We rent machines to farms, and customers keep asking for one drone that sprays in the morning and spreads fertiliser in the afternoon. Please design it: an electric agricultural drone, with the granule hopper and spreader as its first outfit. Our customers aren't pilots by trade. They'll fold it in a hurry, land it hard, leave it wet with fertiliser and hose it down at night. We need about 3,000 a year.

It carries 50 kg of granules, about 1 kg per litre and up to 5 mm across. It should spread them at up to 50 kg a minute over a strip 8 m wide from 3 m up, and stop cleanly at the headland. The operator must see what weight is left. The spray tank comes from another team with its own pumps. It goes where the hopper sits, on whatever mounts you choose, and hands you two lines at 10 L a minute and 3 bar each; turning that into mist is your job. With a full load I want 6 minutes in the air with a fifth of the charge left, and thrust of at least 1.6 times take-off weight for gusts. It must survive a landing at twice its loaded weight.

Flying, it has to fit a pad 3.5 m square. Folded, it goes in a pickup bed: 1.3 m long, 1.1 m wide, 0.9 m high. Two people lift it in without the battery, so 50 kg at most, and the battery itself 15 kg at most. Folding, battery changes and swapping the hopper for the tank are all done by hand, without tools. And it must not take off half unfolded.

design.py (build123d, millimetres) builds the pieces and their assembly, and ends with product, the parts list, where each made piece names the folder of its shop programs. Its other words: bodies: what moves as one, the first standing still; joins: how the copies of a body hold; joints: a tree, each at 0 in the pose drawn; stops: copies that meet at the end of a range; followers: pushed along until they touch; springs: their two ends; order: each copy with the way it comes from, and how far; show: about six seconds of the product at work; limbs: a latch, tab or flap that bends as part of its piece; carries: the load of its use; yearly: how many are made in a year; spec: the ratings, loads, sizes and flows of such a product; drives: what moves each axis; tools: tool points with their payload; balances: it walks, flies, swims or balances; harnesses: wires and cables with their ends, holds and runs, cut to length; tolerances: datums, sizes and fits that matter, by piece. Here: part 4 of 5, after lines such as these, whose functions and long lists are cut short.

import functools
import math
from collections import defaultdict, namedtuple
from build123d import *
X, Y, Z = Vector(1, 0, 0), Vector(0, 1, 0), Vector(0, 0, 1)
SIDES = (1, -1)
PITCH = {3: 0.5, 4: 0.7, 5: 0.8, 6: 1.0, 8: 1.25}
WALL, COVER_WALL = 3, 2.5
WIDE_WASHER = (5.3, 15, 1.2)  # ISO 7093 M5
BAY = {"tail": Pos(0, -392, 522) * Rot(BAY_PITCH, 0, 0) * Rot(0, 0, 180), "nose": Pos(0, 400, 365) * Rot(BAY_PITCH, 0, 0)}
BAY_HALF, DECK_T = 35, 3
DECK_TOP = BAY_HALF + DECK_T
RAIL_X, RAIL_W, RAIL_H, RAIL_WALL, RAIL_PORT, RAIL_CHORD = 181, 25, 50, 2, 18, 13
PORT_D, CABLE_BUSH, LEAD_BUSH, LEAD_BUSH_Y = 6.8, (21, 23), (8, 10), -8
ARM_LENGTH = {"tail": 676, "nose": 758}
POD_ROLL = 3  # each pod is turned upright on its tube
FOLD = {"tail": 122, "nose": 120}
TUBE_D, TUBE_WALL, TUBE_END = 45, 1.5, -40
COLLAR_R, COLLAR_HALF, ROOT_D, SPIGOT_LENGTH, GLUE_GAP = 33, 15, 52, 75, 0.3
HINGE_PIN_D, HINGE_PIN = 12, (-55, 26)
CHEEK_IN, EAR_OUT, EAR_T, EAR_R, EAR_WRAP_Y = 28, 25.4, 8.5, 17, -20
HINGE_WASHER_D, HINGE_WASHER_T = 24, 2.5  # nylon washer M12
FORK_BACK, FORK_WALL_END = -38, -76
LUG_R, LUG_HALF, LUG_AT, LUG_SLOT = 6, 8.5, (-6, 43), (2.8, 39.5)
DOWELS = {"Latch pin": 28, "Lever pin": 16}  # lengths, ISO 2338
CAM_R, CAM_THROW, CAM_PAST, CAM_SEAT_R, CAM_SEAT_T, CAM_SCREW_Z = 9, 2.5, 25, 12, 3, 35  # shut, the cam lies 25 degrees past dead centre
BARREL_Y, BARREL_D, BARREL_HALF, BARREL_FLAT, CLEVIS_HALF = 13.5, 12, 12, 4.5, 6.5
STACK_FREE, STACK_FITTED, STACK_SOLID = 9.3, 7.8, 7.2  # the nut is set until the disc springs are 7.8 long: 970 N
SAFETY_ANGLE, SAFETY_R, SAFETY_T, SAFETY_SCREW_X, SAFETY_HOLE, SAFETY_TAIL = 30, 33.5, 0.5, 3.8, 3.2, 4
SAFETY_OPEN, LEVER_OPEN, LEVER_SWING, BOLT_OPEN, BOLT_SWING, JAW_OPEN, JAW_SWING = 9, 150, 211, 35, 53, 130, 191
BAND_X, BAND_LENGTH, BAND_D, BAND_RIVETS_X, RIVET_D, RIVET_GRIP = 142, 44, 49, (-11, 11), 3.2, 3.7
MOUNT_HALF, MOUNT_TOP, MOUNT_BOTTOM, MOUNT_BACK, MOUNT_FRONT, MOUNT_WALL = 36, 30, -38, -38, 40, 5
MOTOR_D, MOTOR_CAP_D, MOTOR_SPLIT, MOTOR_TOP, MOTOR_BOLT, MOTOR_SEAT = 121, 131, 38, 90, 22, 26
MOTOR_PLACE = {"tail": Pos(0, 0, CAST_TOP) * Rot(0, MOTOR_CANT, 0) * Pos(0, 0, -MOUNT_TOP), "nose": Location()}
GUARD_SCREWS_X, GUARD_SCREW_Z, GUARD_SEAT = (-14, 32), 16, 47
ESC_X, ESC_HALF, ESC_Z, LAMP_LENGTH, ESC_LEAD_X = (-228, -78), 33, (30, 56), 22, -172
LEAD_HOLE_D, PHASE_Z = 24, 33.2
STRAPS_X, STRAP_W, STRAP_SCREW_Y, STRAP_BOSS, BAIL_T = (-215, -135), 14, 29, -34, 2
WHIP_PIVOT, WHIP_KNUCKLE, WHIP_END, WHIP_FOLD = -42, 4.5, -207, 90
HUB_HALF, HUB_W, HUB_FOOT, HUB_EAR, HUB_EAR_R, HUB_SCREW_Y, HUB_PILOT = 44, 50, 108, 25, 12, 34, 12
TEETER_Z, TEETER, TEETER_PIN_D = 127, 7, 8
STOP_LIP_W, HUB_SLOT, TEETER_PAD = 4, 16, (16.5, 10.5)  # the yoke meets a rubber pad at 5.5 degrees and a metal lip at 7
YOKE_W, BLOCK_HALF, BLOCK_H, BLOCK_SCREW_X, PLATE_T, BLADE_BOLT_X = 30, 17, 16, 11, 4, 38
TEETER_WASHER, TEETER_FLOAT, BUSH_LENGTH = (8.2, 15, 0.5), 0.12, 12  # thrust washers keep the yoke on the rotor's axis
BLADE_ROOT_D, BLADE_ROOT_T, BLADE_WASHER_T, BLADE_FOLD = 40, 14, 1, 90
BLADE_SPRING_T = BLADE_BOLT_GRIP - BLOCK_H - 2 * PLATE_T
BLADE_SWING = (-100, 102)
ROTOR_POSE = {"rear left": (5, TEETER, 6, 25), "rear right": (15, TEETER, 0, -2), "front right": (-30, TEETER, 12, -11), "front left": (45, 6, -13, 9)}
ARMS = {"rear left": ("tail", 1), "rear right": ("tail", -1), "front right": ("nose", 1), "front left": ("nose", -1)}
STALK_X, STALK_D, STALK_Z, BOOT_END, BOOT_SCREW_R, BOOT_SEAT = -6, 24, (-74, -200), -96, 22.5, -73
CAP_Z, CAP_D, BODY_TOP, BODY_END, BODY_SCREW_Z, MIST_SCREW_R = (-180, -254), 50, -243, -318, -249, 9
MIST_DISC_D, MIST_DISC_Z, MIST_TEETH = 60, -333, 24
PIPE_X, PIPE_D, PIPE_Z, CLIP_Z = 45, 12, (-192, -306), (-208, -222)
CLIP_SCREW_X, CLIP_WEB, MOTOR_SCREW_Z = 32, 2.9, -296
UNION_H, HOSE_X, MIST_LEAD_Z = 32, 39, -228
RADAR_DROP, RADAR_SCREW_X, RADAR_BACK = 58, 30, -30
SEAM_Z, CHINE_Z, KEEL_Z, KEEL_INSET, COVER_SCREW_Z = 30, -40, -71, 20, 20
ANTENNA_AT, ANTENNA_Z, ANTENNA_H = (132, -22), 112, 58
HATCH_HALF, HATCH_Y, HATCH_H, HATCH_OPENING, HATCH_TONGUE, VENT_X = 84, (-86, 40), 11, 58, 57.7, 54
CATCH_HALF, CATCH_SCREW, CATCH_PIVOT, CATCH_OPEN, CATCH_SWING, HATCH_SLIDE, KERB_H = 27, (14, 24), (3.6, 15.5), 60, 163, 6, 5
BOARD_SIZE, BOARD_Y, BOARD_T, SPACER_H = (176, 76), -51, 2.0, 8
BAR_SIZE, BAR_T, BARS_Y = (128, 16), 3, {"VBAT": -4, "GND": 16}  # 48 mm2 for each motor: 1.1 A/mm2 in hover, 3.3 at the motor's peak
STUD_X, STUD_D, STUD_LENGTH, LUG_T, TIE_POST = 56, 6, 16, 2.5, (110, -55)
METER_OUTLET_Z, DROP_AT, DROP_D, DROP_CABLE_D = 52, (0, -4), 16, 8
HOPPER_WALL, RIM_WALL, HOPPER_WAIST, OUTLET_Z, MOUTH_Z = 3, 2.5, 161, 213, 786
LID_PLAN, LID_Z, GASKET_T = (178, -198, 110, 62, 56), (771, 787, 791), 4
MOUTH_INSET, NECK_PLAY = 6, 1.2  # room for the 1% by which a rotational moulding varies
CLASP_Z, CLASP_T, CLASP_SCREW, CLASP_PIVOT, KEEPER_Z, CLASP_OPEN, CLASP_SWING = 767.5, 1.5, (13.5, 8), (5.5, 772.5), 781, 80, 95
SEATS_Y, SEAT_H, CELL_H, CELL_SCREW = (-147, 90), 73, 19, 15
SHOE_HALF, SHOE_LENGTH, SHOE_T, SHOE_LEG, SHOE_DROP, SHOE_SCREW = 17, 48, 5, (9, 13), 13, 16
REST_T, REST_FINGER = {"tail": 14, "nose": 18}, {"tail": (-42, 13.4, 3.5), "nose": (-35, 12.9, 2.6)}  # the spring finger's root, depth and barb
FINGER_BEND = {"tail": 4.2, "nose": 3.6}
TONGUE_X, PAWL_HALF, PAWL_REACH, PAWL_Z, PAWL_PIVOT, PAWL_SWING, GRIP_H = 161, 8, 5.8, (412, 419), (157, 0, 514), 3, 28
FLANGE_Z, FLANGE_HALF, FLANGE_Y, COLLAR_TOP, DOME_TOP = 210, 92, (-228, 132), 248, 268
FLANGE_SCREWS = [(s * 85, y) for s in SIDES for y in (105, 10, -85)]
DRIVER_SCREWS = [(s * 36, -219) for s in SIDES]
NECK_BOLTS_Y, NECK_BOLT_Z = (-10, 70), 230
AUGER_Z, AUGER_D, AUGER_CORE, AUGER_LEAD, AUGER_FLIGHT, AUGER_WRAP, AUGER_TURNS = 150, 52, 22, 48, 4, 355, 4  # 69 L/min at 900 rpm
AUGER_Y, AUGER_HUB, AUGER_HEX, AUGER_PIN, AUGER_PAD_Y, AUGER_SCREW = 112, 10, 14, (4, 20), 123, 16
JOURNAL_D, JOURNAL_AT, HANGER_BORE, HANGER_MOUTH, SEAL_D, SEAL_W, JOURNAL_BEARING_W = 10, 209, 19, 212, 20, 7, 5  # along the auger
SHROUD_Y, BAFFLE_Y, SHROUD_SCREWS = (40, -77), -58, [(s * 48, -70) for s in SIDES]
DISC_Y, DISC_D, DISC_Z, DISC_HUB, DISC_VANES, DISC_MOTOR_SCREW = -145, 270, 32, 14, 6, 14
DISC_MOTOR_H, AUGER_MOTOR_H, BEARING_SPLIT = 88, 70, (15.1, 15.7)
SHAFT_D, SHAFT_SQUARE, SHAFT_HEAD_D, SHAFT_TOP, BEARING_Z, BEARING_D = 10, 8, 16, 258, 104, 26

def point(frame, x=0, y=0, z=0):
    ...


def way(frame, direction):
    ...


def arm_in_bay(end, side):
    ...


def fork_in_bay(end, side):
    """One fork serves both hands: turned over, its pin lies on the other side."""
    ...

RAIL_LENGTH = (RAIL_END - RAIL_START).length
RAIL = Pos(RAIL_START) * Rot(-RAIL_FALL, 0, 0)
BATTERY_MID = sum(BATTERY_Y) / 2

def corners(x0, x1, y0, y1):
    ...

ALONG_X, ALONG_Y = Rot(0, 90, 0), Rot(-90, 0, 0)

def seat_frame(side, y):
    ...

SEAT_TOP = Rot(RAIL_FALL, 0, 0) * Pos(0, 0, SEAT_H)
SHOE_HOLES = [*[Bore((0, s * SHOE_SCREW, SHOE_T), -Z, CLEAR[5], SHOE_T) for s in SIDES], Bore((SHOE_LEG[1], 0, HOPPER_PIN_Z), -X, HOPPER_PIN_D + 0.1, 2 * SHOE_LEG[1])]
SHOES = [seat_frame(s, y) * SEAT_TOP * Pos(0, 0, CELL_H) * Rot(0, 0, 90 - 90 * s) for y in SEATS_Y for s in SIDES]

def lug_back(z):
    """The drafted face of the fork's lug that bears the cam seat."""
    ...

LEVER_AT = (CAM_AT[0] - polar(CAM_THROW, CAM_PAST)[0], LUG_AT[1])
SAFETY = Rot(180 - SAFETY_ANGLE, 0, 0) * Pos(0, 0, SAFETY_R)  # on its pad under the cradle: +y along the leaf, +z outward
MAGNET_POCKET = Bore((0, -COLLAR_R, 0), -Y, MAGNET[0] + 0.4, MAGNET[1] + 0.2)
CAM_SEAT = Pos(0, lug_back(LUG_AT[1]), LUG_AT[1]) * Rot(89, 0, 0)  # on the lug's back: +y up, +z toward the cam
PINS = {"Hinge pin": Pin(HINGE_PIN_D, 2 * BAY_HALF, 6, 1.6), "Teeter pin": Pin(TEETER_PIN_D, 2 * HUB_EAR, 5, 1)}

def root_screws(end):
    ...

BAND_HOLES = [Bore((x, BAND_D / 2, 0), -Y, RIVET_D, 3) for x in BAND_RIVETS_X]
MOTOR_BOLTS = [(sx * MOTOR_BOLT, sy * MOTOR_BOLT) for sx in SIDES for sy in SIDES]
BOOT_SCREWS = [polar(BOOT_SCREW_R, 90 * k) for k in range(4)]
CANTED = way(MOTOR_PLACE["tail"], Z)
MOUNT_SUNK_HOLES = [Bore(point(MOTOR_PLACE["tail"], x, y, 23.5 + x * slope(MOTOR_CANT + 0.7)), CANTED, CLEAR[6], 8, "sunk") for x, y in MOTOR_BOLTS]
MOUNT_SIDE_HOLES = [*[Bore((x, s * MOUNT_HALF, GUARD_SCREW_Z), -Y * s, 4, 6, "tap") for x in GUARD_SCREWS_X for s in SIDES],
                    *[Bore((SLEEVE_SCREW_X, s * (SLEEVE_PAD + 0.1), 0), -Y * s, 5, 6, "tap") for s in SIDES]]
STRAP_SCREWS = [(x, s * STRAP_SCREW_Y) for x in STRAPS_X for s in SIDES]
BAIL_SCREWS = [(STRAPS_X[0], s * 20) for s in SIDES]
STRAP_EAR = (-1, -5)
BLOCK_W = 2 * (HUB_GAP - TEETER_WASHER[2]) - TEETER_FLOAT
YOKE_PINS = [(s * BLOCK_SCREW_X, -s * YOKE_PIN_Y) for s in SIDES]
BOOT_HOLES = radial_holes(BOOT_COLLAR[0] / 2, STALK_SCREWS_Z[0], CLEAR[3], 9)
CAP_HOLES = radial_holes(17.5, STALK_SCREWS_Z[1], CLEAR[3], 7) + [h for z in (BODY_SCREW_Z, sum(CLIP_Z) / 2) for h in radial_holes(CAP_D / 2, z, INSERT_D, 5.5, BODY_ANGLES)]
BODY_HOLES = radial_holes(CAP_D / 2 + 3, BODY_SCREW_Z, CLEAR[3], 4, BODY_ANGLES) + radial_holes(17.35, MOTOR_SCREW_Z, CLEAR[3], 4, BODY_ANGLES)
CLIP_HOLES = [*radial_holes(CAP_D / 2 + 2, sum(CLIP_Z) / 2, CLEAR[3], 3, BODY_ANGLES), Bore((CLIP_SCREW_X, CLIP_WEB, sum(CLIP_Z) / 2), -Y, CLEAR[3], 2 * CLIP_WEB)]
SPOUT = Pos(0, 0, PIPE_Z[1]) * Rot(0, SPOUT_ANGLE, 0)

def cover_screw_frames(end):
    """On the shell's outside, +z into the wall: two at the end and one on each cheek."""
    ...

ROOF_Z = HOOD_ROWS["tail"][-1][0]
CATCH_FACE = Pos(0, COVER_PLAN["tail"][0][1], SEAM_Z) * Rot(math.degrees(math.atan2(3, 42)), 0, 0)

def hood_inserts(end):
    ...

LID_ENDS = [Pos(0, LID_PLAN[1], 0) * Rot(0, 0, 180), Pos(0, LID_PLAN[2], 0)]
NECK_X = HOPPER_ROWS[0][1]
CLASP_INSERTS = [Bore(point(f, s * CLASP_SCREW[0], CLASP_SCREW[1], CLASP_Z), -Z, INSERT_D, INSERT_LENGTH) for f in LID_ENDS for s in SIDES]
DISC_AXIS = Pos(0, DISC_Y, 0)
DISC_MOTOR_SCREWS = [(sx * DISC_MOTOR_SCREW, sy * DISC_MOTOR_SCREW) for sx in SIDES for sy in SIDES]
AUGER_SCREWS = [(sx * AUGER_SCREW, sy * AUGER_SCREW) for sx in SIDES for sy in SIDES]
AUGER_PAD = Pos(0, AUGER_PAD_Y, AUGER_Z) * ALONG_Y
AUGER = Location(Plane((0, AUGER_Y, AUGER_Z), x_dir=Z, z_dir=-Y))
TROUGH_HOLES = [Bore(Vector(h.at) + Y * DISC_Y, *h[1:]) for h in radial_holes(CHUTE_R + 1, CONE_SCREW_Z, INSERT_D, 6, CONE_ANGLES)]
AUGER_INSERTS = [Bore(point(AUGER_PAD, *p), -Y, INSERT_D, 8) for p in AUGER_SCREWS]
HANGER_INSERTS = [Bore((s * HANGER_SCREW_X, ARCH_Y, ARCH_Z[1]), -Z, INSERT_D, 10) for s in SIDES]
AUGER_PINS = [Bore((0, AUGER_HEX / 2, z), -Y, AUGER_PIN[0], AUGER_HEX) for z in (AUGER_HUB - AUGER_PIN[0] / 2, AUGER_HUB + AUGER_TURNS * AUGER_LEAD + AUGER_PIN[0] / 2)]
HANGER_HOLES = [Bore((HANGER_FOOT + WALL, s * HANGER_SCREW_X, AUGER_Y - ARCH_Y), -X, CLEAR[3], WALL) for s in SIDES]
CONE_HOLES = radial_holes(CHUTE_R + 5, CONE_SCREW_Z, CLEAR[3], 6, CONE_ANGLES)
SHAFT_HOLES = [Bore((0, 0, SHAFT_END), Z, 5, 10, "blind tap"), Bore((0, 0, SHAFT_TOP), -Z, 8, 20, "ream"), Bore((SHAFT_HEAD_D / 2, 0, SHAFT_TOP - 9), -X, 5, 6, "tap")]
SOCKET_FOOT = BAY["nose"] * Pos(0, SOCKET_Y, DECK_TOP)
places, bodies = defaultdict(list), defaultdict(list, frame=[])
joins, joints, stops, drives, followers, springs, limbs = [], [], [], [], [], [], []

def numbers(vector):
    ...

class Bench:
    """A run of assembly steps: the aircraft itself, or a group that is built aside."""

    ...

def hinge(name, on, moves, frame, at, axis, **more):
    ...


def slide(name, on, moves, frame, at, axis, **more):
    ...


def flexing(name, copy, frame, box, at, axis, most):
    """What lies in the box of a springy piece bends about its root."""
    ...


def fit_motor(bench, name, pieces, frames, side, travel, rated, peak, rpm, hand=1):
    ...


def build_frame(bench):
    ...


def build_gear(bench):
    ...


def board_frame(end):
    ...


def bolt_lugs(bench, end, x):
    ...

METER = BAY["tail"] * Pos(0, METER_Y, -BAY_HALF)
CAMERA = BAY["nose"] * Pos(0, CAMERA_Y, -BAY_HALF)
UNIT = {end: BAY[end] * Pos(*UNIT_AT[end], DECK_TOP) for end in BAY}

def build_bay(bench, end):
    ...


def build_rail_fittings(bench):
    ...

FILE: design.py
def build_stalk(bench, name, stalk):
    bench.put("Stalk boot", stalk, -Z)
    bench.fasten("Cap screw M3x40", stalk, [(*p, BOOT_SEAT) for p in BOOT_SCREWS], -Z)
    bench.put("Boot collar", stalk, -Z, 20)
    top = Bench(bench.body)
    cap = top.put("Atomizer cap", stalk)
    top.set_inserts(cap, stalk, CAP_HOLES[2:5], 0.2)
    top.set_inserts(cap, stalk, CAP_HOLES[5:], 0.65)
    top.put("Pipe clip", stalk)
    top.fasten_holes("Button screw M3x6", stalk, CLIP_HOLES[:3], 0.32)
    top.put("Stalk", stalk)
    top.fasten_holes("Button screw M3x8", stalk, CAP_HOLES[:2], 0.52)
    bench.bring(f"{name} stalk", top, way(stalk, -Z), 40)
    bench.fasten_holes("Button screw M3x10", stalk, BOOT_HOLES)


def build_atomizer(bench, name, stalk):
    """The head is plugged to the arm's harness and screwed under the cap; the feed pipe and the disc follow."""
    head, spinner = Bench(bench.body), f"{name} atomizer"
    head.put("Atomizer body", stalk)
    fit_motor(head, spinner, ("Atomizer motor", "Atomizer shaft"), (stalk, stalk), Z, 90, 0.25, 0.4, 12000, -1)
    head.fasten("Button screw M3x8", stalk, [(0, s * MIST_SCREW_R, BODY_END) for s in SIDES], -Z)
    bench.bring(f"{name} mist head", head, way(stalk, -Z), 60)
    bench.fasten_holes("Button screw M3x6", stalk, BODY_HOLES, 0.33)
    feed = stalk * Pos(PIPE_X, 0, 0)
    elbow = Bench(bench.body)
    clip, pipe = f"Pipe clip-{len(places['Pipe clip'])}", elbow.put("Feed pipe", feed)
    joins.extend([[elbow.put("Spout", feed * SPOUT, -Z, 20), pipe, "weld"], [pipe, clip, "clamp"]])
    bench.bring(f"{name} feed pipe", elbow, way(stalk, -Z), 40)
    for piece, s in (("Button screw M3x10", 1), ("Lock nut M3", -1)):
        bench.fasten(piece, stalk, [(CLIP_SCREW_X, s * (CLIP_WEB - 0.07), sum(CLIP_Z) / 2)], Y * s)
    union = bench.put("Hose union", feed, Z, 20)
    joins.append([union, pipe, "press"])
    bench.put("Atomizer disc", stalk, -Z, 20, spinner)
    bench.fasten("Button screw M3x8", stalk, [(0, 0, MIST_DISC_Z)], -Z, spinner)


def arm_frame(name):
    return BAY[ARMS[name][0]] * arm_in_bay(*ARMS[name])


def pod_frame(name):
    end, side = ARMS[name]
    return arm_frame(name) * Rot(POD_ROLL * side * (1 if end == "tail" else -1), 0, 0) * Pos(ARM_LENGTH[end], 0, 0)


def yoke_heading(name):
    """From the arm to the blade yoke."""
    along = way(arm_frame(name), X)
    return ROTOR_POSE[name][0] - round(math.degrees(math.atan2(along.Y, along.X)))


def stowed(name):
    """The joint values at which a rotor's blades lie back along their arm, a little to its outer side."""
    side, (_, tip, first, second) = ARMS[name][1], ROTOR_POSE[name]
    turn = (90 - side * 14 - yoke_heading(name)) * side
    return {f"{name} teeter": -tip, f"{name} rotor": turn % 360, f"{name} blade 1": BLADE_FOLD - first, f"{name} blade 2": -BLADE_FOLD - second}

def build_arm(bench, name):
    (end, side), pod = ARMS[name], pod_frame(name)
    fork, limb = BAY[end] * fork_in_bay(end, side), Bench(f"{name} arm")
    tube = gripped = limb.put(f"{end.title()} arm tube", pod * Pos(-ARM_LENGTH[end], 0, 0))
    if end == "tail":
        band = pod * Pos(BAND_X - ARM_LENGTH[end], 0, 0) * Rot(180 * (side < 0), 0, 0)
        gripped = limb.put("Wear band", band, -X, 160)
        limb.fasten("Rivet", band, [hole.at for hole in BAND_HOLES], Y)
    root, mount = limb.put("Arm root", fork, -X, 90), limb.put(f"{end.title()} motor mount", pod, X, 90)
    joins.extend([[root, tube, "glue"], [mount, tube, "glue"]])
    limb.fasten_holes("Button screw M5x6", pod * Pos(-ARM_LENGTH[end], 0, 0), root_screws(end))
    limb.fasten_holes("Button screw M5x8", pod, MOUNT_SIDE_HOLES[-2:], 0.08)
    motor = pod * MOTOR_PLACE[end]
    fit_motor(limb, f"{name} rotor", ("Motor stator", "Motor bell"), (motor, motor * Rot(0, 0, yoke_heading(name))), Z, 30, 17, 34, 3080, side)
    if end == "tail":
        limb.fasten("Sunk screw M6x16", pod, [hole.at for hole in MOUNT_SUNK_HOLES], -CANTED, travel=85)
    else:
        limb.fasten("Cap screw M6x16", pod, [(*p, MOTOR_SEAT) for p in MOTOR_BOLTS], -Z, travel=85)
    limb.put("Controller saddle", pod)
    limb.step([limb.copy("Speed controller", pod), limb.copy("Arm lamp", pod)], way(pod, Z), 30)
    for x in STRAPS_X:
        limb.put("Controller strap", pod * Pos(x, 0, 0), -Z)
    limb.fasten("Cap screw M3x40", pod, [(*p, STRAP_EAR[1]) for p in STRAP_SCREWS], -Z)
    limb.put("Controller bail", pod * Pos(STRAPS_X[0], 0, 0), Z, 30)
    limb.fasten("Button screw M3x6", pod, [(*p, ESC_Z[1] + BAIL_T) for p in BAIL_SCREWS], Z)
    limb.put("Pod guard", pod, -Z, 140)
    for s in SIDES:
        limb.fasten("Washer M4", pod, [(x, s * GUARD_SEAT, GUARD_SCREW_Z) for x in GUARD_SCREWS_X], Y * s, travel=45)
        limb.fasten("Button screw M4x16", pod, [(x, s * (GUARD_SEAT + 0.8), GUARD_SCREW_Z) for x in GUARD_SCREWS_X], Y * s, travel=45)
    if end == "tail":
        foot = pod * Pos(STRAPS_X[0], 0, 0)
        whip = [limb.copy("Whip base", foot), limb.copy("Whip antenna", foot, f"{name} whip")]
        limb.step(whip, way(foot, -Z), 20)
        hinge(f"{name} whip", limb.body, f"{name} whip", foot, (0, 0, WHIP_PIVOT), Y, range=[0, WHIP_FOLD], holds_by=whip)
        build_stalk(limb, name, pod * Pos(STALK_X, 0, 0))
    bench.bring(f"{name} arm", limb, way(fork, Y), 70)
    build_hinge(bench, name, root)
    bolt_lugs(bench, end, side * STUD_X)
    if end == "tail":
        build_atomizer(Bench(limb.body, bench.steps), name, pod * Pos(STALK_X, 0, 0))
    rest, k, s = f"{end.title()} arm rest", int("left" in name), 1 if end == "nose" else -1
    (x, depth, barb), r = REST_FINGER[end], (BAND_D if end == "tail" else TUBE_D) / 2
    low, high = sorted((s * (r - barb - 0.2), s * (r + depth + 1)))
    flexing(f"{name} finger", f"{rest}-{k + 1}", places[rest][k], [[x + 2, low, -10], [30, high, 10]], (x + 2, s * (r + depth / 2), 0), Z * s, FINGER_BEND[end])
    followers.append({"joint": f"{name} finger", "between": [f"{name} finger", gripped], "toward": -1})


def close_pin(bench, piece, frame, body=None):
    """A sleeve pin from +z of the frame, closed by a screw and washer from the other side."""
    _, grip, d, washer = PINS[piece]
    bench.put(piece, frame * Pos(0, 0, grip / 2), Z, grip + 5, body)
    bench.fasten(f"Washer M{d}", frame, [(0, 0, -grip / 2)], -Z, body)
    bench.fasten(f"Button screw M{d}x10", frame, [(0, 0, -grip / 2 - washer)], -Z, body)


def build_jaw(bench, name, collar, fork):
    """The jaw with its barrel, bolt, springs and lever; gives the jaw and the lever."""
    group, cam, barrel, side = Bench(f"{name} jaw"), Bench(f"{name} lever"), collar * Pos(0, BARREL_Y, LUG_AT[1]), ARMS[name][1]
    jaw = group.put("Collar jaw", collar)
    group.put("Latch barrel", barrel, X, 30, f"{name} barrel")
    bench.bring(f"{name} jaw", group, way(collar, Y), 40)
    bench.press("Latch pin", fork, collar, [(side * DOWELS["Latch pin"] / 2, LUG_AT[0], -LUG_AT[1])], -X * side, 30)
    lever = cam.put("Latch lever", collar)
    joins.append([*cam.fasten("Lever magnet", collar, [(0, -COLLAR_R - MAGNET_POCKET.depth, 0)], Y), lever, "glue"])
    cam.put("Eye bolt", collar * Pos(0, *LEVER_AT), Z, 20, f"{name} bolt")
    cam.press("Lever pin", lever, collar, [(-DOWELS["Lever pin"] / 2, *LEVER_AT)], X, 20)
    bench.steps += [{"group": cam.body, "steps": cam.steps}, {"put": ["@" + cam.body], "path": [numbers(way(collar, move)) for move in (-Y * 32, Z * 70)]}]
    stack_ends = [(0, BARREL_FLAT + y, 0) for y in (0, STACK_FITTED)]
    spring, = bench.fasten("Latch spring", barrel, stack_ends[:1], Y, f"{name} barrel", 20)
    bench.fasten("Lock nut M5", barrel, stack_ends[1:], Y, f"{name} bolt")
    springs.append({"copy": spring, "from": [f"{name} barrel", numbers(point(barrel, *stack_ends[0]))], "to": [f"{name} bolt", numbers(point(barrel, *stack_ends[1]))]})
    return jaw, lever


def unlatching(name):
    """The moves that free an arm, one after another."""
    return [(f"{name} safety", SAFETY_OPEN), (f"{name} latch", LEVER_OPEN), (f"{name} bolt", BOLT_OPEN), (f"{name} collar", JAW_OPEN)]


def build_hinge(bench, name, root):
    (end, side), arm = ARMS[name], arm_frame(name)
    fork = f"Hinge fork-{list(ARMS).index(name) + 1}"
    pivot, collar = arm * Pos(HINGE_PIN[0], -side * HINGE_PIN[1], 0), arm * Rot(0, 0, 180 * (side > 0))
    for z in (EAR_OUT + 0.05, -EAR_OUT - 0.05 - HINGE_WASHER_T):
        bench.put("Hinge washer", pivot * Pos(0, 0, z), -Y * side, 25)
    close_pin(bench, "Hinge pin", pivot)
    seat = bench.put("Cam seat", collar * CAM_SEAT, Z, 20)
    bench.fasten("Button screw M3x8", collar, [(0, lug_back(CAM_SCREW_Z) - CAM_SEAT_T - 0.02, CAM_SCREW_Z)], -Y)
    jaw, lever = build_jaw(bench, name, collar, fork)
    catch = bench.put("Safety catch", collar * SAFETY, Z, 10)
    bench.fasten("Button screw M3x6", collar * SAFETY, [(s * SAFETY_SCREW_X, 0, SAFETY_T) for s in SIDES], Z)
    first = lambda count: dict(unlatching(name)[:count])
    flexing(f"{name} safety", catch, collar * SAFETY, [[-8, 5, -1], [8, 45, 10]], (0, 5, SAFETY_T / 2), X, SAFETY_OPEN)
    hinge(f"{name} collar", "frame", f"{name} jaw", collar, (0, LUG_AT[0], -LUG_AT[1]), -X, range=[0, JAW_SWING], after=first(3), holds_by=[lever, seat])
    hinge(f"{name} bolt", f"{name} jaw", f"{name} barrel", collar, (0, BARREL_Y, LUG_AT[1]), -X, range=[0, BOLT_SWING], after=first(2), holds_by=[lever, seat])
    slide(f"{name} draw", f"{name} barrel", f"{name} bolt", collar, (0, BARREL_Y, LUG_AT[1]), Y, range=[round(length - STACK_FITTED, 1) for length in (STACK_SOLID, STACK_FREE)])
    hinge(f"{name} latch", f"{name} bolt", f"{name} lever", collar, (0, *LEVER_AT), -X, range=[0, LEVER_SWING], after=first(1), holds_by=[catch, lever])
    followers.append({"joint": f"{name} draw", "between": [lever, seat], "toward": 1})
    neighbour = name.replace("rear", "front") if end == "tail" else name.replace("front", "rear")
    hinge(f"{name} fold", "frame", f"{name} arm", pivot, (0, 0, 0), -Z * side, range=[0, FOLD[end]], holds_by=[jaw, root], after={**stowed(name), **stowed(neighbour), **first(4)})
    stops.extend([{"joint": f"{name} fold", "at": 0, "between": [root, fork]}, {"joint": f"{name} latch", "at": 0, "between": [lever, fork]},
                  {"joint": f"{name} collar", "at": 0, "between": [jaw, root]}])


def build_rotor(bench, name):
    (_, tip, *folds), hand = ROTOR_POSE[name], ARMS[name][1]
    hub, rotor = pod_frame(name) * MOTOR_PLACE[ARMS[name][0]] * Rot(0, 0, yoke_heading(name)), f"{name} rotor"
    base = bench.put("Hub base", hub, Z, 20, rotor)
    bench.fasten("Cap screw M8x30", hub, [(0, s * HUB_SCREW_Y, HUB_FOOT) for s in SIDES], Z, rotor)
    for s in SIDES:
        joins.append([bench.put("Teeter stop", hub * Pos(s * TEETER_PAD[0], s * TEETER_PAD[1], HUB_FOOT) * Rot(180, 0, 0), -Z, 40, rotor), base, "glue"])
    yoke, rocker, face = Bench(f"{name} yoke"), hub * Pos(0, 0, TEETER_Z) * Rot(0, tip, 0), BLOCK_H / 2 + PLATE_T
    block = yoke.put("Teeter block", rocker)
    for s in SIDES:
        yoke.press("Teeter bush", block, rocker, [(0, s * (BLOCK_W / 2 - BUSH_LENGTH), 0)], Y * s, 20)
    yoke.press("Yoke pin", block, rocker, [(*p, -face) for p in YOKE_PINS], Z, 25)
    for s, z in ((1, BLOCK_H / 2), (-1, -face)):
        plate = yoke.put("Blade plate", rocker * Pos(0, 0, z), Z * s)
        yoke.fasten("Button screw M5x10", rocker, [(k * BLOCK_SCREW_X, 0, s * face) for k in SIDES], Z * s)
    hinge(f"{name} teeter", rotor, yoke.body, hub, (0, 0, TEETER_Z), Y, range=[-TEETER - tip, TEETER - tip], holds_by="load")
    stops.extend({"joint": f"{name} teeter", "at": s * TEETER - tip, "between": [plate, base]} for s in SIDES)
    for k, fold in enumerate(folds):
        bolt, body = rocker * Rot(0, 0, 180 * k) * Pos(BLADE_BOLT_X, 0, 0), f"{name} blade {k + 1}"
        bushed = Bench(body)
        piece = "Anticlockwise blade" if hand > 0 else "Clockwise blade"
        core, blade = (bushed.put(p, bolt * Rot(0, 0, fold)) for p in (f"{piece} core", piece))
        joins.append([blade, core, "overmould"])
        bushed.press("Blade bush", blade, bolt, [(0, 0, -BLADE_ROOT_T / 2)], Z, 20)
        yoke.bring(body, bushed, way(bolt * Rot(0, 0, fold), X), 50)
        washers = [yoke.put("Blade washer", bolt * Pos(0, 0, z), Y, 30) for z in (BLADE_ROOT_T / 2, -BLOCK_H / 2)]
        yoke.fasten("Blade spring", bolt, [(0, 0, face)], Z)
        yoke.fasten("Blade bolt", bolt, [(0, 0, face + BLADE_SPRING_T)], Z, travel=40)
        yoke.fasten("Lock nut M8", bolt, [(0, 0, -face)], -Z)
        hinge(body, yoke.body, body, bolt, (0, 0, 0), Z, range=sorted(hand * limit - fold for limit in BLADE_SWING), holds_by=[washers[0], blade])
    bench.bring(f"{name} blades", yoke, way(hub, Z), 40)
    for y in (BLOCK_W / 2, -BLOCK_W / 2 - TEETER_WASHER[2]):
        bench.put("Teeter washer", hub * Pos(0, y, TEETER_Z) * ALONG_Y, -Y, 25, yoke.body)
    close_pin(bench, "Teeter pin", hub * Pos(0, 0, TEETER_Z) * ALONG_Y, rotor)


def build_hoods(bench):
    hoods = {end: Bench() for end in BAY}
    for end, hood in hoods.items():
        hood.set_inserts(hood.put(f"{end.title()} hood", BAY[end]), BAY[end], hood_inserts(end), 0.85)
    tail, hood = BAY["tail"], hoods["tail"]
    for s in SIDES:
        foot = tail * Pos(s * ANTENNA_AT[0], ANTENNA_AT[1], ANTENNA_Z)
        hood.put("Stub antenna", foot)
        hood.fasten("Antenna nut", foot, [(0, 0, -COVER_WALL)], -Z)
    hood.steps.append({"put": [hood.copy("Hatch", tail * Pos(0, 0, ROOF_Z), "hatch")], "path": [numbers(way(tail, Y * HATCH_SLIDE)), numbers(way(tail, Z * 30))]})
    catch = [hood.copy("Catch base", tail * CATCH_FACE), hood.copy("Catch lever", tail, "hatch catch")]
    hood.step(catch, way(tail, Y), 40)
    hinge("hatch catch", "frame", "hatch catch", tail * CATCH_FACE, (0, *CATCH_PIVOT), -X, range=[0, CATCH_SWING], holds_by=catch)
    slide("hatch", "frame", "hatch", tail, (0, HATCH_Y[0], ROOF_Z), Y, range=[0, HATCH_SLIDE], lifts_off=True, after={"hatch catch": CATCH_OPEN})
    hood.fasten("Button screw M3x6", tail * CATCH_FACE, [(s * CATCH_SCREW[0], -COVER_WALL, CATCH_SCREW[1]) for s in SIDES], -Y)
    for end, hood in hoods.items():
        bench.bring(f"{end} hood", hood, way(BAY[end], Z))
        for f in cover_screw_frames(end):
            bench.fasten("Button screw M3x6", BAY[end] * f, [(0, 0, 0.18)], -Z)


DISC_MOTOR = DISC_AXIS * Pos(0, 0, DOME_TOP)


def build_hopper(bench):
    unit, here = Bench(), Location()
    unit.put("Spreader top", here)
    unit.put("Auger shroud", here, -Z)
    unit.fasten("Cap screw M4x12", here, [(*p, FLANGE_Z - WALL) for p in SHROUD_SCREWS], -Z)
    unit.fasten("Lock nut M4", here, [(*p, FLANGE_Z + WALL) for p in SHROUD_SCREWS], Z)
    drive = Bench()
    fit_motor(drive, "spreader disc", ("Disc motor", "Disc motor shaft"), (DISC_MOTOR, DISC_MOTOR), Z, 40, 2.4, 5, 1200, -1)
    shaft = drive.put("Disc shaft", DISC_AXIS, -Z, 30, "spreader disc")
    drive.fasten("Set screw M5x5", DISC_AXIS, [(8.5, 0, SHAFT_HOLES[2].at[2])], X, "spreader disc")
    unit.bring("disc drive", drive, Z, 240)
    unit.fasten("Button screw M4x10", DISC_MOTOR, [(*p, -WALL) for p in DISC_MOTOR_SCREWS], -Z)
    joins.append([unit.put("Bearing hood", DISC_AXIS, -Z, 100, "spreader disc"), shaft, "press"])
    unit.set_inserts(unit.put("Hopper", here), here, CLASP_INSERTS)
    for f in SHOES:
        unit.put("Hopper shoe", f, -Z, 20)
        unit.fasten("Button screw M5x16", f, [(0, s * SHOE_SCREW, 0) for s in SIDES], -Z)
        inward = Vector(-f.position.X, sum(SEATS_Y) / 2 - f.position.Y) / 2
        by_the_mouth = [numbers(move) for move in (Z * 15, inward, Z * 260)]
        for piece, z in (("Wide washer M5", 0), ("Lock nut M5", WIDE_WASHER[2])):
            unit.steps.append({"put": [unit.copy(piece, f * Pos(0, s * SHOE_SCREW, SHOE_T + HOPPER_WALL + z)) for s in SIDES], "path": by_the_mouth})
    for s in SIDES:
        unit.fasten("Button screw M5x16", here, [(s * (NECK_X + 2.55 + NECK_PLAY), y, NECK_BOLT_Z) for y in NECK_BOLTS_Y], X * s)
        unit.fasten("Lock nut M5", here, [(s * (NECK_X - 3.3), y, NECK_BOLT_Z) for y in NECK_BOLTS_Y], -X * s)
    feeder = Bench()
    trough = feeder.put("Spreader trough", here)
    feeder.set_inserts(trough, here, TROUGH_HOLES, 0.85)
    feeder.set_inserts(trough, here, AUGER_INSERTS + HANGER_INSERTS)
    rings = [feeder.copy("Bearing outer ring", DISC_AXIS * Pos(0, 0, BEARING_Z)), feeder.copy("Bearing inner ring", DISC_AXIS * Pos(0, 0, BEARING_Z), "spreader disc")]
    feeder.step(rings, Z, 120)
    joins.append([rings[0], trough, "press"])
    joins.append([rings[1], shaft, "press"])
    screw, cup = Bench("auger"), Bench()
    spindle = screw.put("Auger shaft", AUGER * Rot(0, 0, 90))
    pin = lambda on, k: on.press("Auger pin", spindle, AUGER, [(-AUGER_PIN[1] / 2, 0, AUGER_PINS[k].at[2])], X, 25, "auger")
    pin(screw, 1)
    for k in range(AUGER_TURNS)[::-1]:
        screw.put("Auger segment", AUGER * Pos(0, 0, AUGER_HUB + k * AUGER_LEAD), -Z, 210)
    hanger, seat = cup.put("Auger hanger", AUGER), AUGER * Pos(0, 0, HANGER_MOUTH + SEAL_W)
    rings = [cup.copy("Journal outer ring", seat), cup.copy("Journal inner ring", seat, "auger")]
    cup.step(rings, Y, 20)
    cup.press("Journal seal", hanger, seat, [(0, 0, 0)], -Z)
    joins.extend([[rings[0], hanger, "press"], [rings[1], spindle, "press"]])
    screw.bring("auger hanger", cup, -Y, 20)
    feeder.bring("feed screw", screw, Z, 100)
    fit_motor(feeder, "auger", ("Auger motor", "Auger motor shaft"), (AUGER_PAD, AUGER_PAD * Rot(0, 0, -90)), Z, 40, 3, 8, 900)
    feeder.fasten("Button screw M3x8", AUGER_PAD, [(*p, 4) for p in AUGER_SCREWS], Z)
    pin(feeder, 0)
    feeder.fasten("Button screw M3x8", AUGER, [Vector(hole.at) - X * 0.07 for hole in HANGER_HOLES], X)
    unit.bring("feeder", feeder, -Z, 180)
    unit.put("Spreader driver", here, -Y)
    unit.fasten("Cap screw M4x12", here, [(*p, FLANGE_Z - WALL) for p in FLANGE_SCREWS], -Z)
    unit.fasten("Lock nut M4", here, [(*p, FLANGE_Z + WALL) for p in FLANGE_SCREWS], Z, singly=True)
    unit.fasten("Button screw M4x16", here, [(*p, FLANGE_Z + WALL + 4) for p in DRIVER_SCREWS], Z)
    unit.fasten("Lock nut M4", here, [(*p, FLANGE_Z - WALL) for p in DRIVER_SCREWS], -Z)
    unit.put("Spreader cone", DISC_AXIS, -Z, 90)
    unit.fasten_holes("Button screw M3x8", DISC_AXIS, CONE_HOLES, 0.88)
    unit.put("Spreader disc", DISC_AXIS, -Z, 20, "spreader disc")
    unit.fasten("Button screw M5x10", DISC_AXIS, [(0, 0, DISC_Z)], -Z, "spreader disc")
    bench.steps += [{"group": "hopper", "steps": unit.steps}, {"put": ["@hopper"], "path": [[0, 0, 200], [0, 52, 0], [0, 0, 420]]}]
    for k, f in enumerate(SHOES, 1):
        joins.append([*bench.fasten("Hopper pin", f, [SHOE_HOLES[2].at], X, travel=35), f"Hopper shoe-{k}", "snap"])


def build_lid(bench):
    lid, here, clasps = Bench("lid"), Location(), dict(zip(("rear clasp", "front clasp"), LID_ENDS))
    cover = lid.put("Lid", here)
    joins.append([lid.put("Lid gasket", Pos(0, 0, LID_Z[2] - COVER_WALL - GASKET_T), -Z, 30), cover, "press"])  # foam, wedged in
    bench.bring("lid", lid, Z, 60)
    for name, f in clasps.items():
        pair = [bench.copy("Clasp base", f), bench.copy("Clasp loop", f, name)]
        bench.step(pair, way(f, Y), 30)
        bench.fasten("Button screw M3x6", f, [(s * CLASP_SCREW[0], CLASP_SCREW[1], CLASP_Z + CLASP_T) for s in SIDES], Z)
        hinge(name, "frame", name, f, (0, *CLASP_PIVOT), -X, range=[0, CLASP_SWING], holds_by=pair)
    slide("lid", "frame", "lid", here, (0, sum(LID_PLAN[1:3]) / 2, MOUTH_Z), Z, range=[0, 60], comes_out=True, holds_by="hand", after=dict.fromkeys(clasps, CLASP_OPEN))


def fit_battery(bench):
    battery, pawls = bench.copy("Battery", Location()), []
    for k, name in enumerate(("right pawl", "left pawl")):
        f = Pos(0, BATTERY_MID, 0) * Rot(0, 0, 180 * k)
        pawls.append(bench.copy("Battery pawl", f, name))
        hinge(name, "frame", name, f, PAWL_PIVOT, Y, range=[0, PAWL_SWING], holds_by=[battery, pawls[k]])
        joins.append([pawls[k], f"Battery guide-{k + 1}", "snap"])
    bench.step([battery, *pawls], Z, 330)


aircraft = Bench()
build_frame(aircraft)
build_gear(aircraft)
for bay_name in BAY:
    build_bay(aircraft, bay_name)
build_rail_fittings(aircraft)
for arm_name in ARMS:
    build_arm(aircraft, arm_name)
build_hopper(aircraft)
build_lid(aircraft)
build_hoods(aircraft)
for arm_name in ARMS:
    build_rotor(aircraft, arm_name)
fit_battery(aircraft)


# Electrics
# Battery rail, 68.4 V (75.6 V full), 210 A in loaded hover and 490 A for the seconds of full thrust:
#   blade socket -> AWG4 pair -> lugs on the middle studs of each bay's two bus bars.
#   Pulling the battery isolates the aircraft; it has no stop button, and the motors are stopped by radio.
#   Outer studs (53 A each in hover, 122 A at full thrust) -> lugs -> AWG8 pair -> speed controller -> three phase leads -> rotor motor.
#   The board under the bars carries only its fused outlets:
#   J4, J5 (10 A) -> tail: the two atomizer motors, 4.7 A each; nose: J4 the camera, J5 a sealing plug.
#   J6 (15 A) -> tail: spreader driver, 10.7 A -> auger motor and disc motor; nose: radar.
#   J7 (2 A) -> tail: radio unit, with coax to two stub and two whip antennas; nose: flight controller.
#   J7 is the only 8-way socket, so no signal lead fits it; J14 leaves pin 1 empty, where J15 has 5 V. Empty ways take sealing plugs.
# Two separate CAN buses at 500 kbit/s, each terminated on both boards and linked by J14; flight controller and radio have a port on each.
#   Flight bus: the four speed controllers (J8, J9), which fall back on PWM lines of their own (J16) if it fails.
#   Payload bus: J4 to J6, the battery (nose J15) and the boards' processors.
# 5 V rail, 0.3 A, from each board's converter: arm sensors (J10, J11), load cells (J12, J13) and flow meter (tail J15), read by the processor.
# The bays drain and are hosed out: the boards are varnished, every plug is a sealed one, and the lugs are sleeved and capped.

harnesses = []
FREE = {"rear left phases": [27.6], "rear right phases": [27.6], "front right phases": [27], "front left phases": [27], "rear left hose": [1029, 149],
        "rear left arm": [47, 47, 102, 152, 135, 568, 150, 80, 480], "rear left sensor lead": [145], "rear left load cell lead": [108, 300],
        "rear right hose": [1029, 149], "rear right arm": [47, 47, 102, 152, 135, 568, 150, 80, 480], "rear right sensor lead": [145],
        "rear right load cell lead": [108, 300], "front right arm": [47, 47, 102, 780], "front right sensor lead": [145],
        "front right load cell lead": [110, 400], "front left arm": [47, 47, 102, 780], "front left sensor lead": [145], "front left load cell lead": [110, 400],
        "nose VBAT supply": [112], "nose GND supply": [125], "tail supply": [136, 788, 109, 117], "battery data": [125], "nose backup": [95],
        "tail avionics lead": [95], "nose avionics lead": [90], "flow meter lead": [70], "camera lead": [185, 105], "antenna lead 1": [185],
        "antenna lead 2": [185], "radar lead": [205, 160], "spreader lead": [205, 325], "disc motor lead": [260], "auger motor lead": [545],
        "links": [145, 135, 790, 165, 150]}  # free lengths of the runs, in mm
CAN, FLIGHT_CAN = [("CANH", "yellow"), ("CANL", "green")], [("FCANH", "grey"), ("FCANL", "pink")]
POLES = {"VBAT": "red", "GND": "black"}


def spots(frame, *points):
    return [numbers(point(frame, *p)) for p in points]


def terminal(copy, by, frame, at, out, **more):
    return {"on": copy, "by": by, "at": numbers(point(frame, *at)), "out": numbers(way(frame, out)), **more}


def header(end, ref, **more):
    return {"board": f"Connection board-{list(BAY).index(end) + 1}", "ref": f"J{ref}", "keyed": "marked sleeve and lead length", **more}


def lug(end, net, x, side):
    k = 2 * list(BAY).index(end) + list(BARS_Y).index(net) + 1
    return terminal(f"Bus bar-{k}", "ring M6", board_frame(end), (x, BARS_Y[net], BOARD_T + BAR_T), X * side, row=numbers(way(BAY[end], Z)), fitted_in_place=True)


def tie(end, side, aside, z):
    """A cable tie round one of the posts between the decks."""
    post = f"Tie post-{2 * list(BAY).index(end) + SIDES.index(side) + 1}"
    return {"tie": post, "at": numbers(point(BAY[end], side * TIE_POST[0], TIE_POST[1] + aside, z)), "along": numbers(way(BAY[end], X * side))}


def harness(name, after, ends, runs, **more):
    """Each run is a list of ends, holds and points, or such a list with its cover or dressing; its free lengths come from FREE."""
    lengths, laid = iter(FREE.get(name, [])), []
    for run in runs:
        via, manner = run if isinstance(run, tuple) else (run, None)
        via = [x for item in via[:-1] for x in ([item, next(lengths, 0)] if isinstance(item, str) else [item])] + via[-1:]
        laid.append({"via": via, **manner} if manner else via)
    harnesses.append({"name": name, "after": after, "ends": ends, "runs": laid, **more})


def jacket(kind, d, first, second, cores=()):
    rating = {"cores": [[net, str(a), str(b), colour, amps] for net, a, b, colour, amps in cores]} if cores else {}
    return {"kind": kind, "d": d, "from": first, "to": second, **rating}


def cable(name, after, first, second, points, kind, d, cores=(), **more):
    harness(name, after, {"a": first, "b": second}, [["a", *points, "b"]], cables=[jacket(kind, d, "a", "b", cores)], **more)


def signal_cores(lines, first=1, second=1):
    return [(net, first + k, second + k, colour, 0.05) for k, (net, colour) in enumerate(lines)]


def feed_cores(net, amps):
    return [(net, 1, 1, "red", amps), ("GND", 2, 2, "black", amps), *signal_cores(CAN, 3, 3)]


def sensor_cores(net):
    return [("+5V", 1, 1, "brown", 0.02), (net, 2, 2, "black", 0.01), ("GND", 3, 3, "blue", 0.02)]


def into_rail(end, side, aside=0):
    """From the bay through the bulkhead into a side rail."""
    x = RAIL_X * (side if end == "nose" else -side)
    run = (lambda d: d) if end == "tail" else (lambda d: RAIL_LENGTH - d)
    return spots(RAIL, (x * 0.82, run(-50), aside), (x * 0.96, run(-30), aside), (x, run(-5), aside), (x, run(40), aside))


def along_rail(side, aside):
    """From the nose bay through a side rail to the tail bay."""
    inside = spots(RAIL, *[(side * RAIL_X, RAIL_LENGTH * k / 5, aside) for k in (4, 3, 2, 1)])
    return into_rail("nose", side, aside) + inside + into_rail("tail", -side, aside)[::-1]


def wire_arm(k, name):
    (end, s), pod = ARMS[name], pod_frame(name)
    bay, arm, fork, port = BAY[end], arm_frame(name), BAY[end] * fork_in_bay(end, s), int(s > 0)
    esc, after = f"Speed controller-{k}", f"Hinge pin-{k}"
    motor = pod * MOTOR_PLACE[end]
    phases = lambda frame, x: dict(zip("UVW", spots(frame, *[(x, y, PHASE_Z) for y in (-9, 0, 9)])))
    harness(f"{name} phases", esc, {"esc": terminal(esc, "solder", pod, (ESC_X[1], 0, PHASE_Z), X, pins=phases(pod, ESC_X[1])),
                                    "motor": terminal(f"Motor stator-{k}", "lead", motor, (-51, 0, PHASE_Z), -X, pins=phases(motor, -51))},
            [["esc", "motor"]], wires=[[p, f"esc.{p}", f"motor.{p}", "AWG8 black silicone", 54] for p in "UVW"])
    leads = dict(zip("123456", spots(pod, *[(ESC_LEAD_X + x, y, ESC_Z[0]) for x, y in ((2, -3.3), (2, 3.3), *corners(-4, -3, -0.5, 0.5))])))
    ends = {**{net: lug(end, net, s * STUD_X, s) for net in POLES}, "signal": header(end, 8 + port, fitted_in_place=True),
            "esc": terminal(esc, "lead", pod, (ESC_LEAD_X, 0, ESC_Z[0]), -Z, pins=leads)}
    through = spots(bay, (s * 145, -40, -11)) + spots(arm, (-50, 5 * s, -8), (0, 0, -7), (120, 0, -8)) + spots(pod, (-400, 0, -9))
    holds, trunk, braid = {"post": tie(end, s, 11, -12)}, ["post", *through], {"cover": "braid"}
    runs = [["VBAT", "post"], ["GND", "post"], ["signal", *spots(bay, (s * 54, -25, 10), (s * 76, -35, 4)), "post"]]
    cables = [jacket("4x0.14 twisted screened cable", 4.4, "signal", "esc", signal_cores([*FLIGHT_CAN, (f"PWM{1 + port}", "white"), ("GND", "brown")], 1, 3))]
    if end == "tail":
        ends |= {"outlet": header(end, 4 + port, fitted_in_place=True),
                 "atomizer": terminal(f"Atomizer motor-{k}", "push-pull 4", pod, (STALK_X, 0, MIST_LEAD_Z), Z, mm2=0.8),  # IP67, solder cups for AWG18
                 "radio": terminal("Radio unit-1", "SMA", UNIT["tail"], (s * 20, -17, 12), -Y, fitted_in_place=True),
                 "whip": terminal(f"Whip base-{k}", "lead", pod, (STRAPS_X[0] - 2, 0, -18.5), -X)}
        holds["branch"] = {"at": numbers(point(pod, -290, 3 * s, -10)), "along": numbers(way(pod, X))}
        runs += [["outlet", *spots(bay, (s * 42, -64, 47), (s * 66, -46, 42), (s * 80, -44, 8)), "post"], ["radio", *spots(bay, (s * 26, -30, 48), (s * 62, -42, 24)), "post"],
                 ([*trunk, "branch"], braid), ["branch", *spots(pod, (ESC_LEAD_X - 20, 0, -4)), "esc"], ["branch", "whip"],
                 ["branch", *spots(pod, (-215, 11 * s, -11), (-45, 3 * s, -12), (STALK_X - 5, 0, -24), (STALK_X, 0, -60)), "atomizer"]]
        cables += [jacket("4x0.75 silicone cable", 6.4, "outlet", "atomizer", feed_cores(f"AUX{1 + port}", 4.7)), jacket("RG178 coax", 1.8, "radio", "whip")]
        hose = spots(bay, (s * 70, 18, 17), (s * 112, -22, 17), (s * 155, -40, 14)) + spots(arm, (-20, 0, 8), (120, 0, 9))
        hose += spots(pod, (-300, -9 * s, 9), (ESC_LEAD_X, -14 * s, 0), (-50, 0, 8), (-5, 0, 9), (28, 0, -8)) + ["guard"]
        cable(f"{name} hose", after, terminal("Flow meter-1", "fitting", METER, (s * 25, 0, METER_OUTLET_Z), X * s),
              terminal(f"Hose union-{k}", "fitting", pod, (STALK_X + PIPE_X, 0, PIPE_Z[0] + 2), Z), hose, "white PU hose", PIPE_D,
              holds={"guard": {"by": f"Pod guard-{k}", "at": spots(pod, (HOSE_X, 0, MOUNT_BOTTOM - 4))[0], "along": numbers(way(pod, -Z))}})
    else:
        runs.append(([*trunk, *spots(pod, (-260, 0, -6), (ESC_LEAD_X - 14, 0, 0)), "esc"], braid))
    harness(f"{name} arm", after, ends, runs, holds=holds, cables=cables,
            wires=[[net, f"{net}.1", f"esc.{pin}", f"AWG8 {colour} silicone", 53] for pin, (net, colour) in enumerate(POLES.items(), 1)])
    cable(f"{name} sensor lead", f"@{end} board", header(end, 10 + port), terminal(f"Arm sensor-{k}", "lead", fork, (-42, FORK_BACK + 8.3, 0), -X),
          spots(bay, (s * 80, -18, 8), (s * 104, -20, -4), (s * 132, -28, -4)) + spots(fork, (-70, FORK_BACK + 9, 0)), "3x0.14 cable", 2.8, sensor_cores(f"LOCK{1 + port}"))
    across_x = s if end == "nose" else -s
    seat = seat_frame(across_x, SEATS_Y[end == "nose"])
    cell = f"Load cell-{2 * (end == 'nose') + SIDES.index(across_x) + 1}"
    lead = spots(bay, (s * 60, -24, 20), (s * 84, -52, 24)) + ["post"] + into_rail(end, s, 8.5)
    lead += spots(seat, *[(-6 * across_x, y if end == "nose" else -y, 9) for y in (70, 30)], (0, 0 if end == "nose" else -16, 9), (0, LEAD_BUSH_Y, 22), (0, -14, 50))
    cable(f"{name} load cell lead", cell, header(end, 12 + port, fitted_in_place=True), terminal(cell, "lead", seat * SEAT_TOP, (0, 0, 0), -Z), lead, "3x0.14 cable", 2.8,
          sensor_cores(f"LOAD{1 + port}"), holds={"post": tie(end, s, -4.8, 21)})

def wire_body():
    tail, nose, here = BAY["tail"], BAY["nose"], Location()
    socket = lambda x, pitch: terminal("Battery socket-1", "lead", SOCKET_FOOT, (x, 18, 9), Y, row=[1, 0, 0], pitch=pitch)
    for (net, colour), x, loop in zip(POLES.items(), (-11, -1), ([(-20, -57, 36), (-36, -54, 4)], [(-10, -42, 38), (-32, -35, 6)])):
        harness(f"nose {net} supply", "Battery socket-1", {"socket": socket(x, 9), "lug": lug("nose", net, 0, -1)}, [["socket", *spots(nose, *loop), "lug"]],
                wires=[[net, "socket.1", "lug.1", f"AWG4 {colour} silicone", 107]])
    runs = [(["socket", *spots(nose, (20, -52, 43), (46, -36, 28), (78, -54, 13)), "nose post"], {"dressed": True, "cover": "braid"}),
            (["nose post", *along_rail(1, -2.5), "tail post"], {"dressed": True, "cover": "braid"}),
            ["tail post", *spots(tail, (-80, -58, 6), (-52, -55, 1)), "VBAT"], ["tail post", *spots(tail, (-84, -46, 4), (-54, -36, 1)), "GND"]]
    harness("tail supply", "Battery socket-1", {"socket": socket(14, 9), **{net: lug("tail", net, 0, -1) for net in POLES}}, runs,
            holds={"nose post": tie("nose", 1, -12, 8), "tail post": tie("tail", -1, -12, 8)},
            wires=[[net, f"socket.{pin}", f"{net}.1", f"AWG4 {colour} silicone", 117] for pin, (net, colour) in enumerate(POLES.items(), 1)])
    cable("battery data", "Battery socket-1", header("nose", 15), socket(-20, 1), spots(nose, (-25, -22, 36), (-24, -50, 56)), "3x0.14 twisted cable", 2.8,
          [("GND", 2, 1, "black", 0.05), *signal_cores(CAN, 5, 2)])
    pulses = signal_cores([("PWM1", "white"), ("PWM2", "green"), ("GND", "brown")])
    controller = lambda x: terminal("Flight controller-1", "lead", UNIT["nose"], (x, -28, 14), -Y)
    cable("nose backup", "Flight controller-1", controller(4), header("nose", 16), spots(nose, (6, -14, 40)), "3x0.14 screened cable", 3.6, pulses)
    runs = [["nose", *spots(nose, (-20, -24, 18), (-56, -42, 20), (-84, -58, 10)), "nose post"], ["controller", *spots(nose, (-36, -14, 46), (-76, -52, 20)), "nose post"],
            (["nose post", *along_rail(-1, -4), "tail post"], {"dressed": True, "cover": "braid"}),
            ["tail post", *spots(tail, (80, -58, 10), (40, -44, 20), (4, -26, 20)), "tail"], ["tail post", *spots(tail, (80, -56, 14), (44, -38, 26), (16, -24, 20)), "backup"]]
    harness("links", "Flight controller-1", {"nose": header("nose", 14), "tail": header("tail", 14), "controller": controller(-28), "backup": header("tail", 16)}, runs,
            holds={"nose post": tie("nose", -1, -8, 8), "tail post": tie("tail", 1, -8, 8)},
            cables=[jacket("6x0.14 twisted screened cable", 5, "nose", "tail", signal_cores([("GND", "brown"), *FLIGHT_CAN, *CAN], 2, 2)),
                    jacket("3x0.14 screened cable", 3.6, "controller", "backup", pulses)])
    for end, unit, y in (("tail", "Radio unit-1", -17), ("nose", "Flight controller-1", -28)):
        cable(f"{end} avionics lead", unit, header(end, 7), terminal(unit, "lead", UNIT[end], (20 * (end == "nose"), y, 14), -Y), spots(BAY[end], (20, -18, 30)),
              "6x0.14 twisted cable", 4.4, [("AUX4", 1, 1, "white", 0.3), ("GND", 2, 2, "brown", 0.3), *signal_cores([*FLIGHT_CAN, *CAN], 3, 3)])
    cable("flow meter lead", "Flow meter-1", header("tail", 15), terminal("Flow meter-1", "lead", METER, (-14, -11, 54), -Y), spots(tail, (-22, -12, 15)), "4x0.14 cable", 3.2,
          signal_cores([("+5V", "brown"), ("GND", "blue"), ("FLOW1", "black"), ("FLOW2", "white")]))
    cable("camera lead", "Nose upper deck-1", header("nose", 4), terminal("Camera-1", "lead", CAMERA, (0, -12, 20), -Y),
          [*spots(nose, (-40, -50, 35), (-48, -10, 24), (-58, 30, -14)), "pad", *spots(nose, (-8, 125, -18))], "4x0.75 silicone cable", 6.4, feed_cores("AUX1", 0.2),
          holds={"pad": {"by": "tape", "on": "Nose lower deck-1", "at": spots(nose, (-52, 70, 3.3 - BAY_HALF))[0], "along": numbers(way(nose, Vector(0.4, 1, 0).normalized()))}})
    for k, s in enumerate(SIDES, 1):
        cable(f"antenna lead {k}", "Radio unit-1", terminal("Radio unit-1", "SMA", UNIT["tail"], (s * 32, -17, 12), -Y),
              terminal(f"Stub antenna-{k}", "lead", tail, (s * ANTENNA_AT[0], ANTENNA_AT[1], ANTENNA_Z - 12), -Z),
              spots(tail, (s * 45, -50, 58), (s * 90, -62, 62), (s * 126, -34, 66)), "RG178 coax", 1.8)
    drop = lambda end: spots(BAY[end], (-62, -64, 50), (-34, -30, 50), (-6, -7, 18)) + ["grommet"] + spots(BAY[end], (*DROP_AT, KEEL_Z - 8))
    grip = lambda end, k: {"grommet": {"by": f"Grommet-{k}", "at": spots(BAY[end], (*DROP_AT, DECK_T / 2 - DECK_TOP))[0], "along": numbers(way(BAY[end], -Z))}}
    cable("radar lead", "Nose upper deck-1", header("nose", 6, fitted_in_place=True), terminal("Radar-1", "M12 power 4", places["Radar"][0], (0, RADAR_BACK, 0), Z),
          drop("nose"), "4x1.5 silicone cable", DROP_CABLE_D, feed_cores("AUX3", 0.3), holds=grip("nose", 2))
    y = FLANGE_Y[0] - 16
    cable("spreader lead", "Tail upper deck-1", header("tail", 6, fitted_in_place=True), terminal("Spreader driver-1", "M12 power 4", here, (-14, y, 242), Z, after="@hopper"),
          drop("tail") + [[-4, -345, 425], [-10, -280, 435], [-14, y - 4, 390]], "4x1.5 silicone cable", DROP_CABLE_D, feed_cores("AUX3", 10.7), holds=grip("tail", 1))
    phases = [(p, i, i, colour, 5.5) for i, (p, colour) in enumerate(zip("UVW", ("brown", "black", "grey")), 1)]
    outlet = lambda pins, z: terminal("Spreader driver-1", f"M12 power {pins}", here, (-46, y, z), -X, keyed="S-coded, 630 V")
    cable("disc motor lead", "Spreader driver-1", outlet(3, 226), terminal("Disc motor-1", "lead", DISC_MOTOR, (-25, 0, DISC_MOTOR_H + 7), -X),
          [[-126, -228, 250], [-120, -186, 320], [-70, -150, 360]], "3x0.75 cable", 5.7, phases)
    cable("auger motor lead", "Spreader driver-1", outlet(4, 186), terminal("Auger motor-1", "lead", AUGER_PAD, (-17, 0, 55), -X),
          [[-126, -215, 168], [-118, -140, 140], [-100, -60, 185], [-92, 90, 180], [-70, 170, 155]], "3x0.75 cable", 5.7, phases)


for number, arm_name in enumerate(ARMS, 1):
    wire_arm(number, arm_name)
wire_body()


# Pieces

def made(piece, material, finish):
    return piece, {"folder": piece.lower().replace(" ", "_"), "material": material, "finish": finish}


def thread(d, at, along, length, male=False, pitch=None):
    return {"male": male, "d": d, "pitch": pitch or PITCH[d], "from": numbers(at), "to": numbers(Vector(at) + along * length)}


def tapped(bores):
    return [thread(b.d, b.at, b.along, b.depth) for b in bores]


def bought(name, material, finish, grams, threads=()):
    return {"bought": name, "material": material, "finish": finish, "grams": grams, "threads": list(threads)}


BLACK, GRAPHITE, GREY, GREEN = "#1c1c1e plastic", "#303136 paint", "#808183 paint", "#2fa866 plastic"
ALUMINIUM, DIE_CAST, STAINLESS, NYLON, ACETAL = "aluminium 6061-T6", "aluminium A380", "stainless steel 303", "PA6-GF30", "acetal (POM)"
MOTOR = "brushless outrunner motor 45 rpm/V, 18S, 3.6 kW (10.9 kW peak), on two sealed ball bearings"
CONTROLLER = "potted FOC speed controller 18S 200 A with CAN, PWM backup and position lamp"
WHIP = "whip antenna 2.4 GHz with torque hinge, M6 stud and lead"
MIST_MOTOR = "sealed brushless atomizer motor 12S-18S 320 W (500 W peak) with CAN driver"
SPIN_MOTOR = "sealed brushless gear motor 72 V 300 W 1200 rpm"
FEED_MOTOR = "sealed brushless gear motor 72 V 280 W 900 rpm"
BATTERY = "smart lithium battery 18S 68.4 V 30 Ah with fuse, BMS, protection, thermistors, CAN and sprung pawls"
CATCH, CLASP = "plastic over-centre catch 54 mm with spring", "stainless over-centre toggle clasp 16 mm with spring"

pieces = dict([
    *[made(p, ALUMINIUM, GRAPHITE) for p in ("Side rail", "Bulkhead", "Tail upper deck", "Tail lower deck", "Nose upper deck", "Nose lower deck", "Right skid", "Left skid",
                                             "Tail crossbar", "Nose crossbar")],
    *[made(p, ALUMINIUM, "#1c1c1e paint") for p in ("Hub base", "Teeter block", "Blade plate", "Stalk", "Boot collar", "Feed pipe", "Spout")],
    *[made(p, "aluminium 7075-T6", GRAPHITE) for p in ("Tail arm tube", "Nose arm tube")],
    *[made(p, DIE_CAST, "#232326 paint") for p in ("Hinge fork", "Arm root", "Collar jaw", "Latch lever", "Leg socket", "Tail motor mount", "Nose motor mount")],
    *[made(p, grade, "stainless steel") for p, grade in (("Hinge pin", "stainless steel 420"), ("Teeter pin", "stainless steel 304"), ("Disc shaft", STAINLESS),
                                                         ("Auger shaft", STAINLESS), ("Latch barrel", STAINLESS), ("Safety catch", "stainless spring steel 301"))],
    *[made(p, NYLON, BLACK) for p in ("Hopper seat", "Battery guide", "Radar bracket", "Controller saddle", "Controller strap", "Stalk boot", "Atomizer cap",
                                      "Controller bail", "Pipe clip", "Auger shroud", "Auger hanger", "Spreader top", "Spreader trough", "Spreader disc")],
    *[made(p, NYLON, "#303136 plastic") for p in ("Left tee shell", "Right tee shell", "Atomizer disc")],
    *[made(p, NYLON, "#606068 plastic") for p in ("Anticlockwise blade", "Clockwise blade", "Anticlockwise blade core", "Clockwise blade core", "Spreader cone")],
    *[made(p, "PC-ABS", GREEN) for p in ("Tail hood", "Nose hood", "Hatch")],
    *[made(p, "PC-ABS", "#7c7d80 plastic") for p in ("Tail shell", "Nose shell")],
    made("Atomizer body", DIE_CAST, "#1c1c1e paint"),
    made("Wear band", "PA6", "#303136 plastic"), made("Hopper shoe", ALUMINIUM, "aluminium"), made("Pod guard", "foam", "#78787a plastic"),
    made("Hopper", "HDPE", "#ecebe8 plastic"), made("Lid", "PP", "#a09c9e plastic"), made("Lid gasket", "foam", "black rubber"),
    *[made(p, ACETAL, BLACK) for p in ("Auger segment", "Bearing hood", "Cam seat", "Tail arm rest", "Nose arm rest")],
    made("Connection board", "FR4", "black plastic"), made("Bus bar", "copper", "tin")])
pieces |= {
    "Motor stator": bought(MOTOR, "aluminium", GREY, 1360, [thread(6, (*p, MOUNT_TOP), Z, 14) for p in MOTOR_BOLTS]),
    "Motor bell": bought(MOTOR, "aluminium", "#929294 paint", 765, [thread(8, (0, s * HUB_SCREW_Y, MOTOR_TOP), -Z, 14) for s in SIDES]),
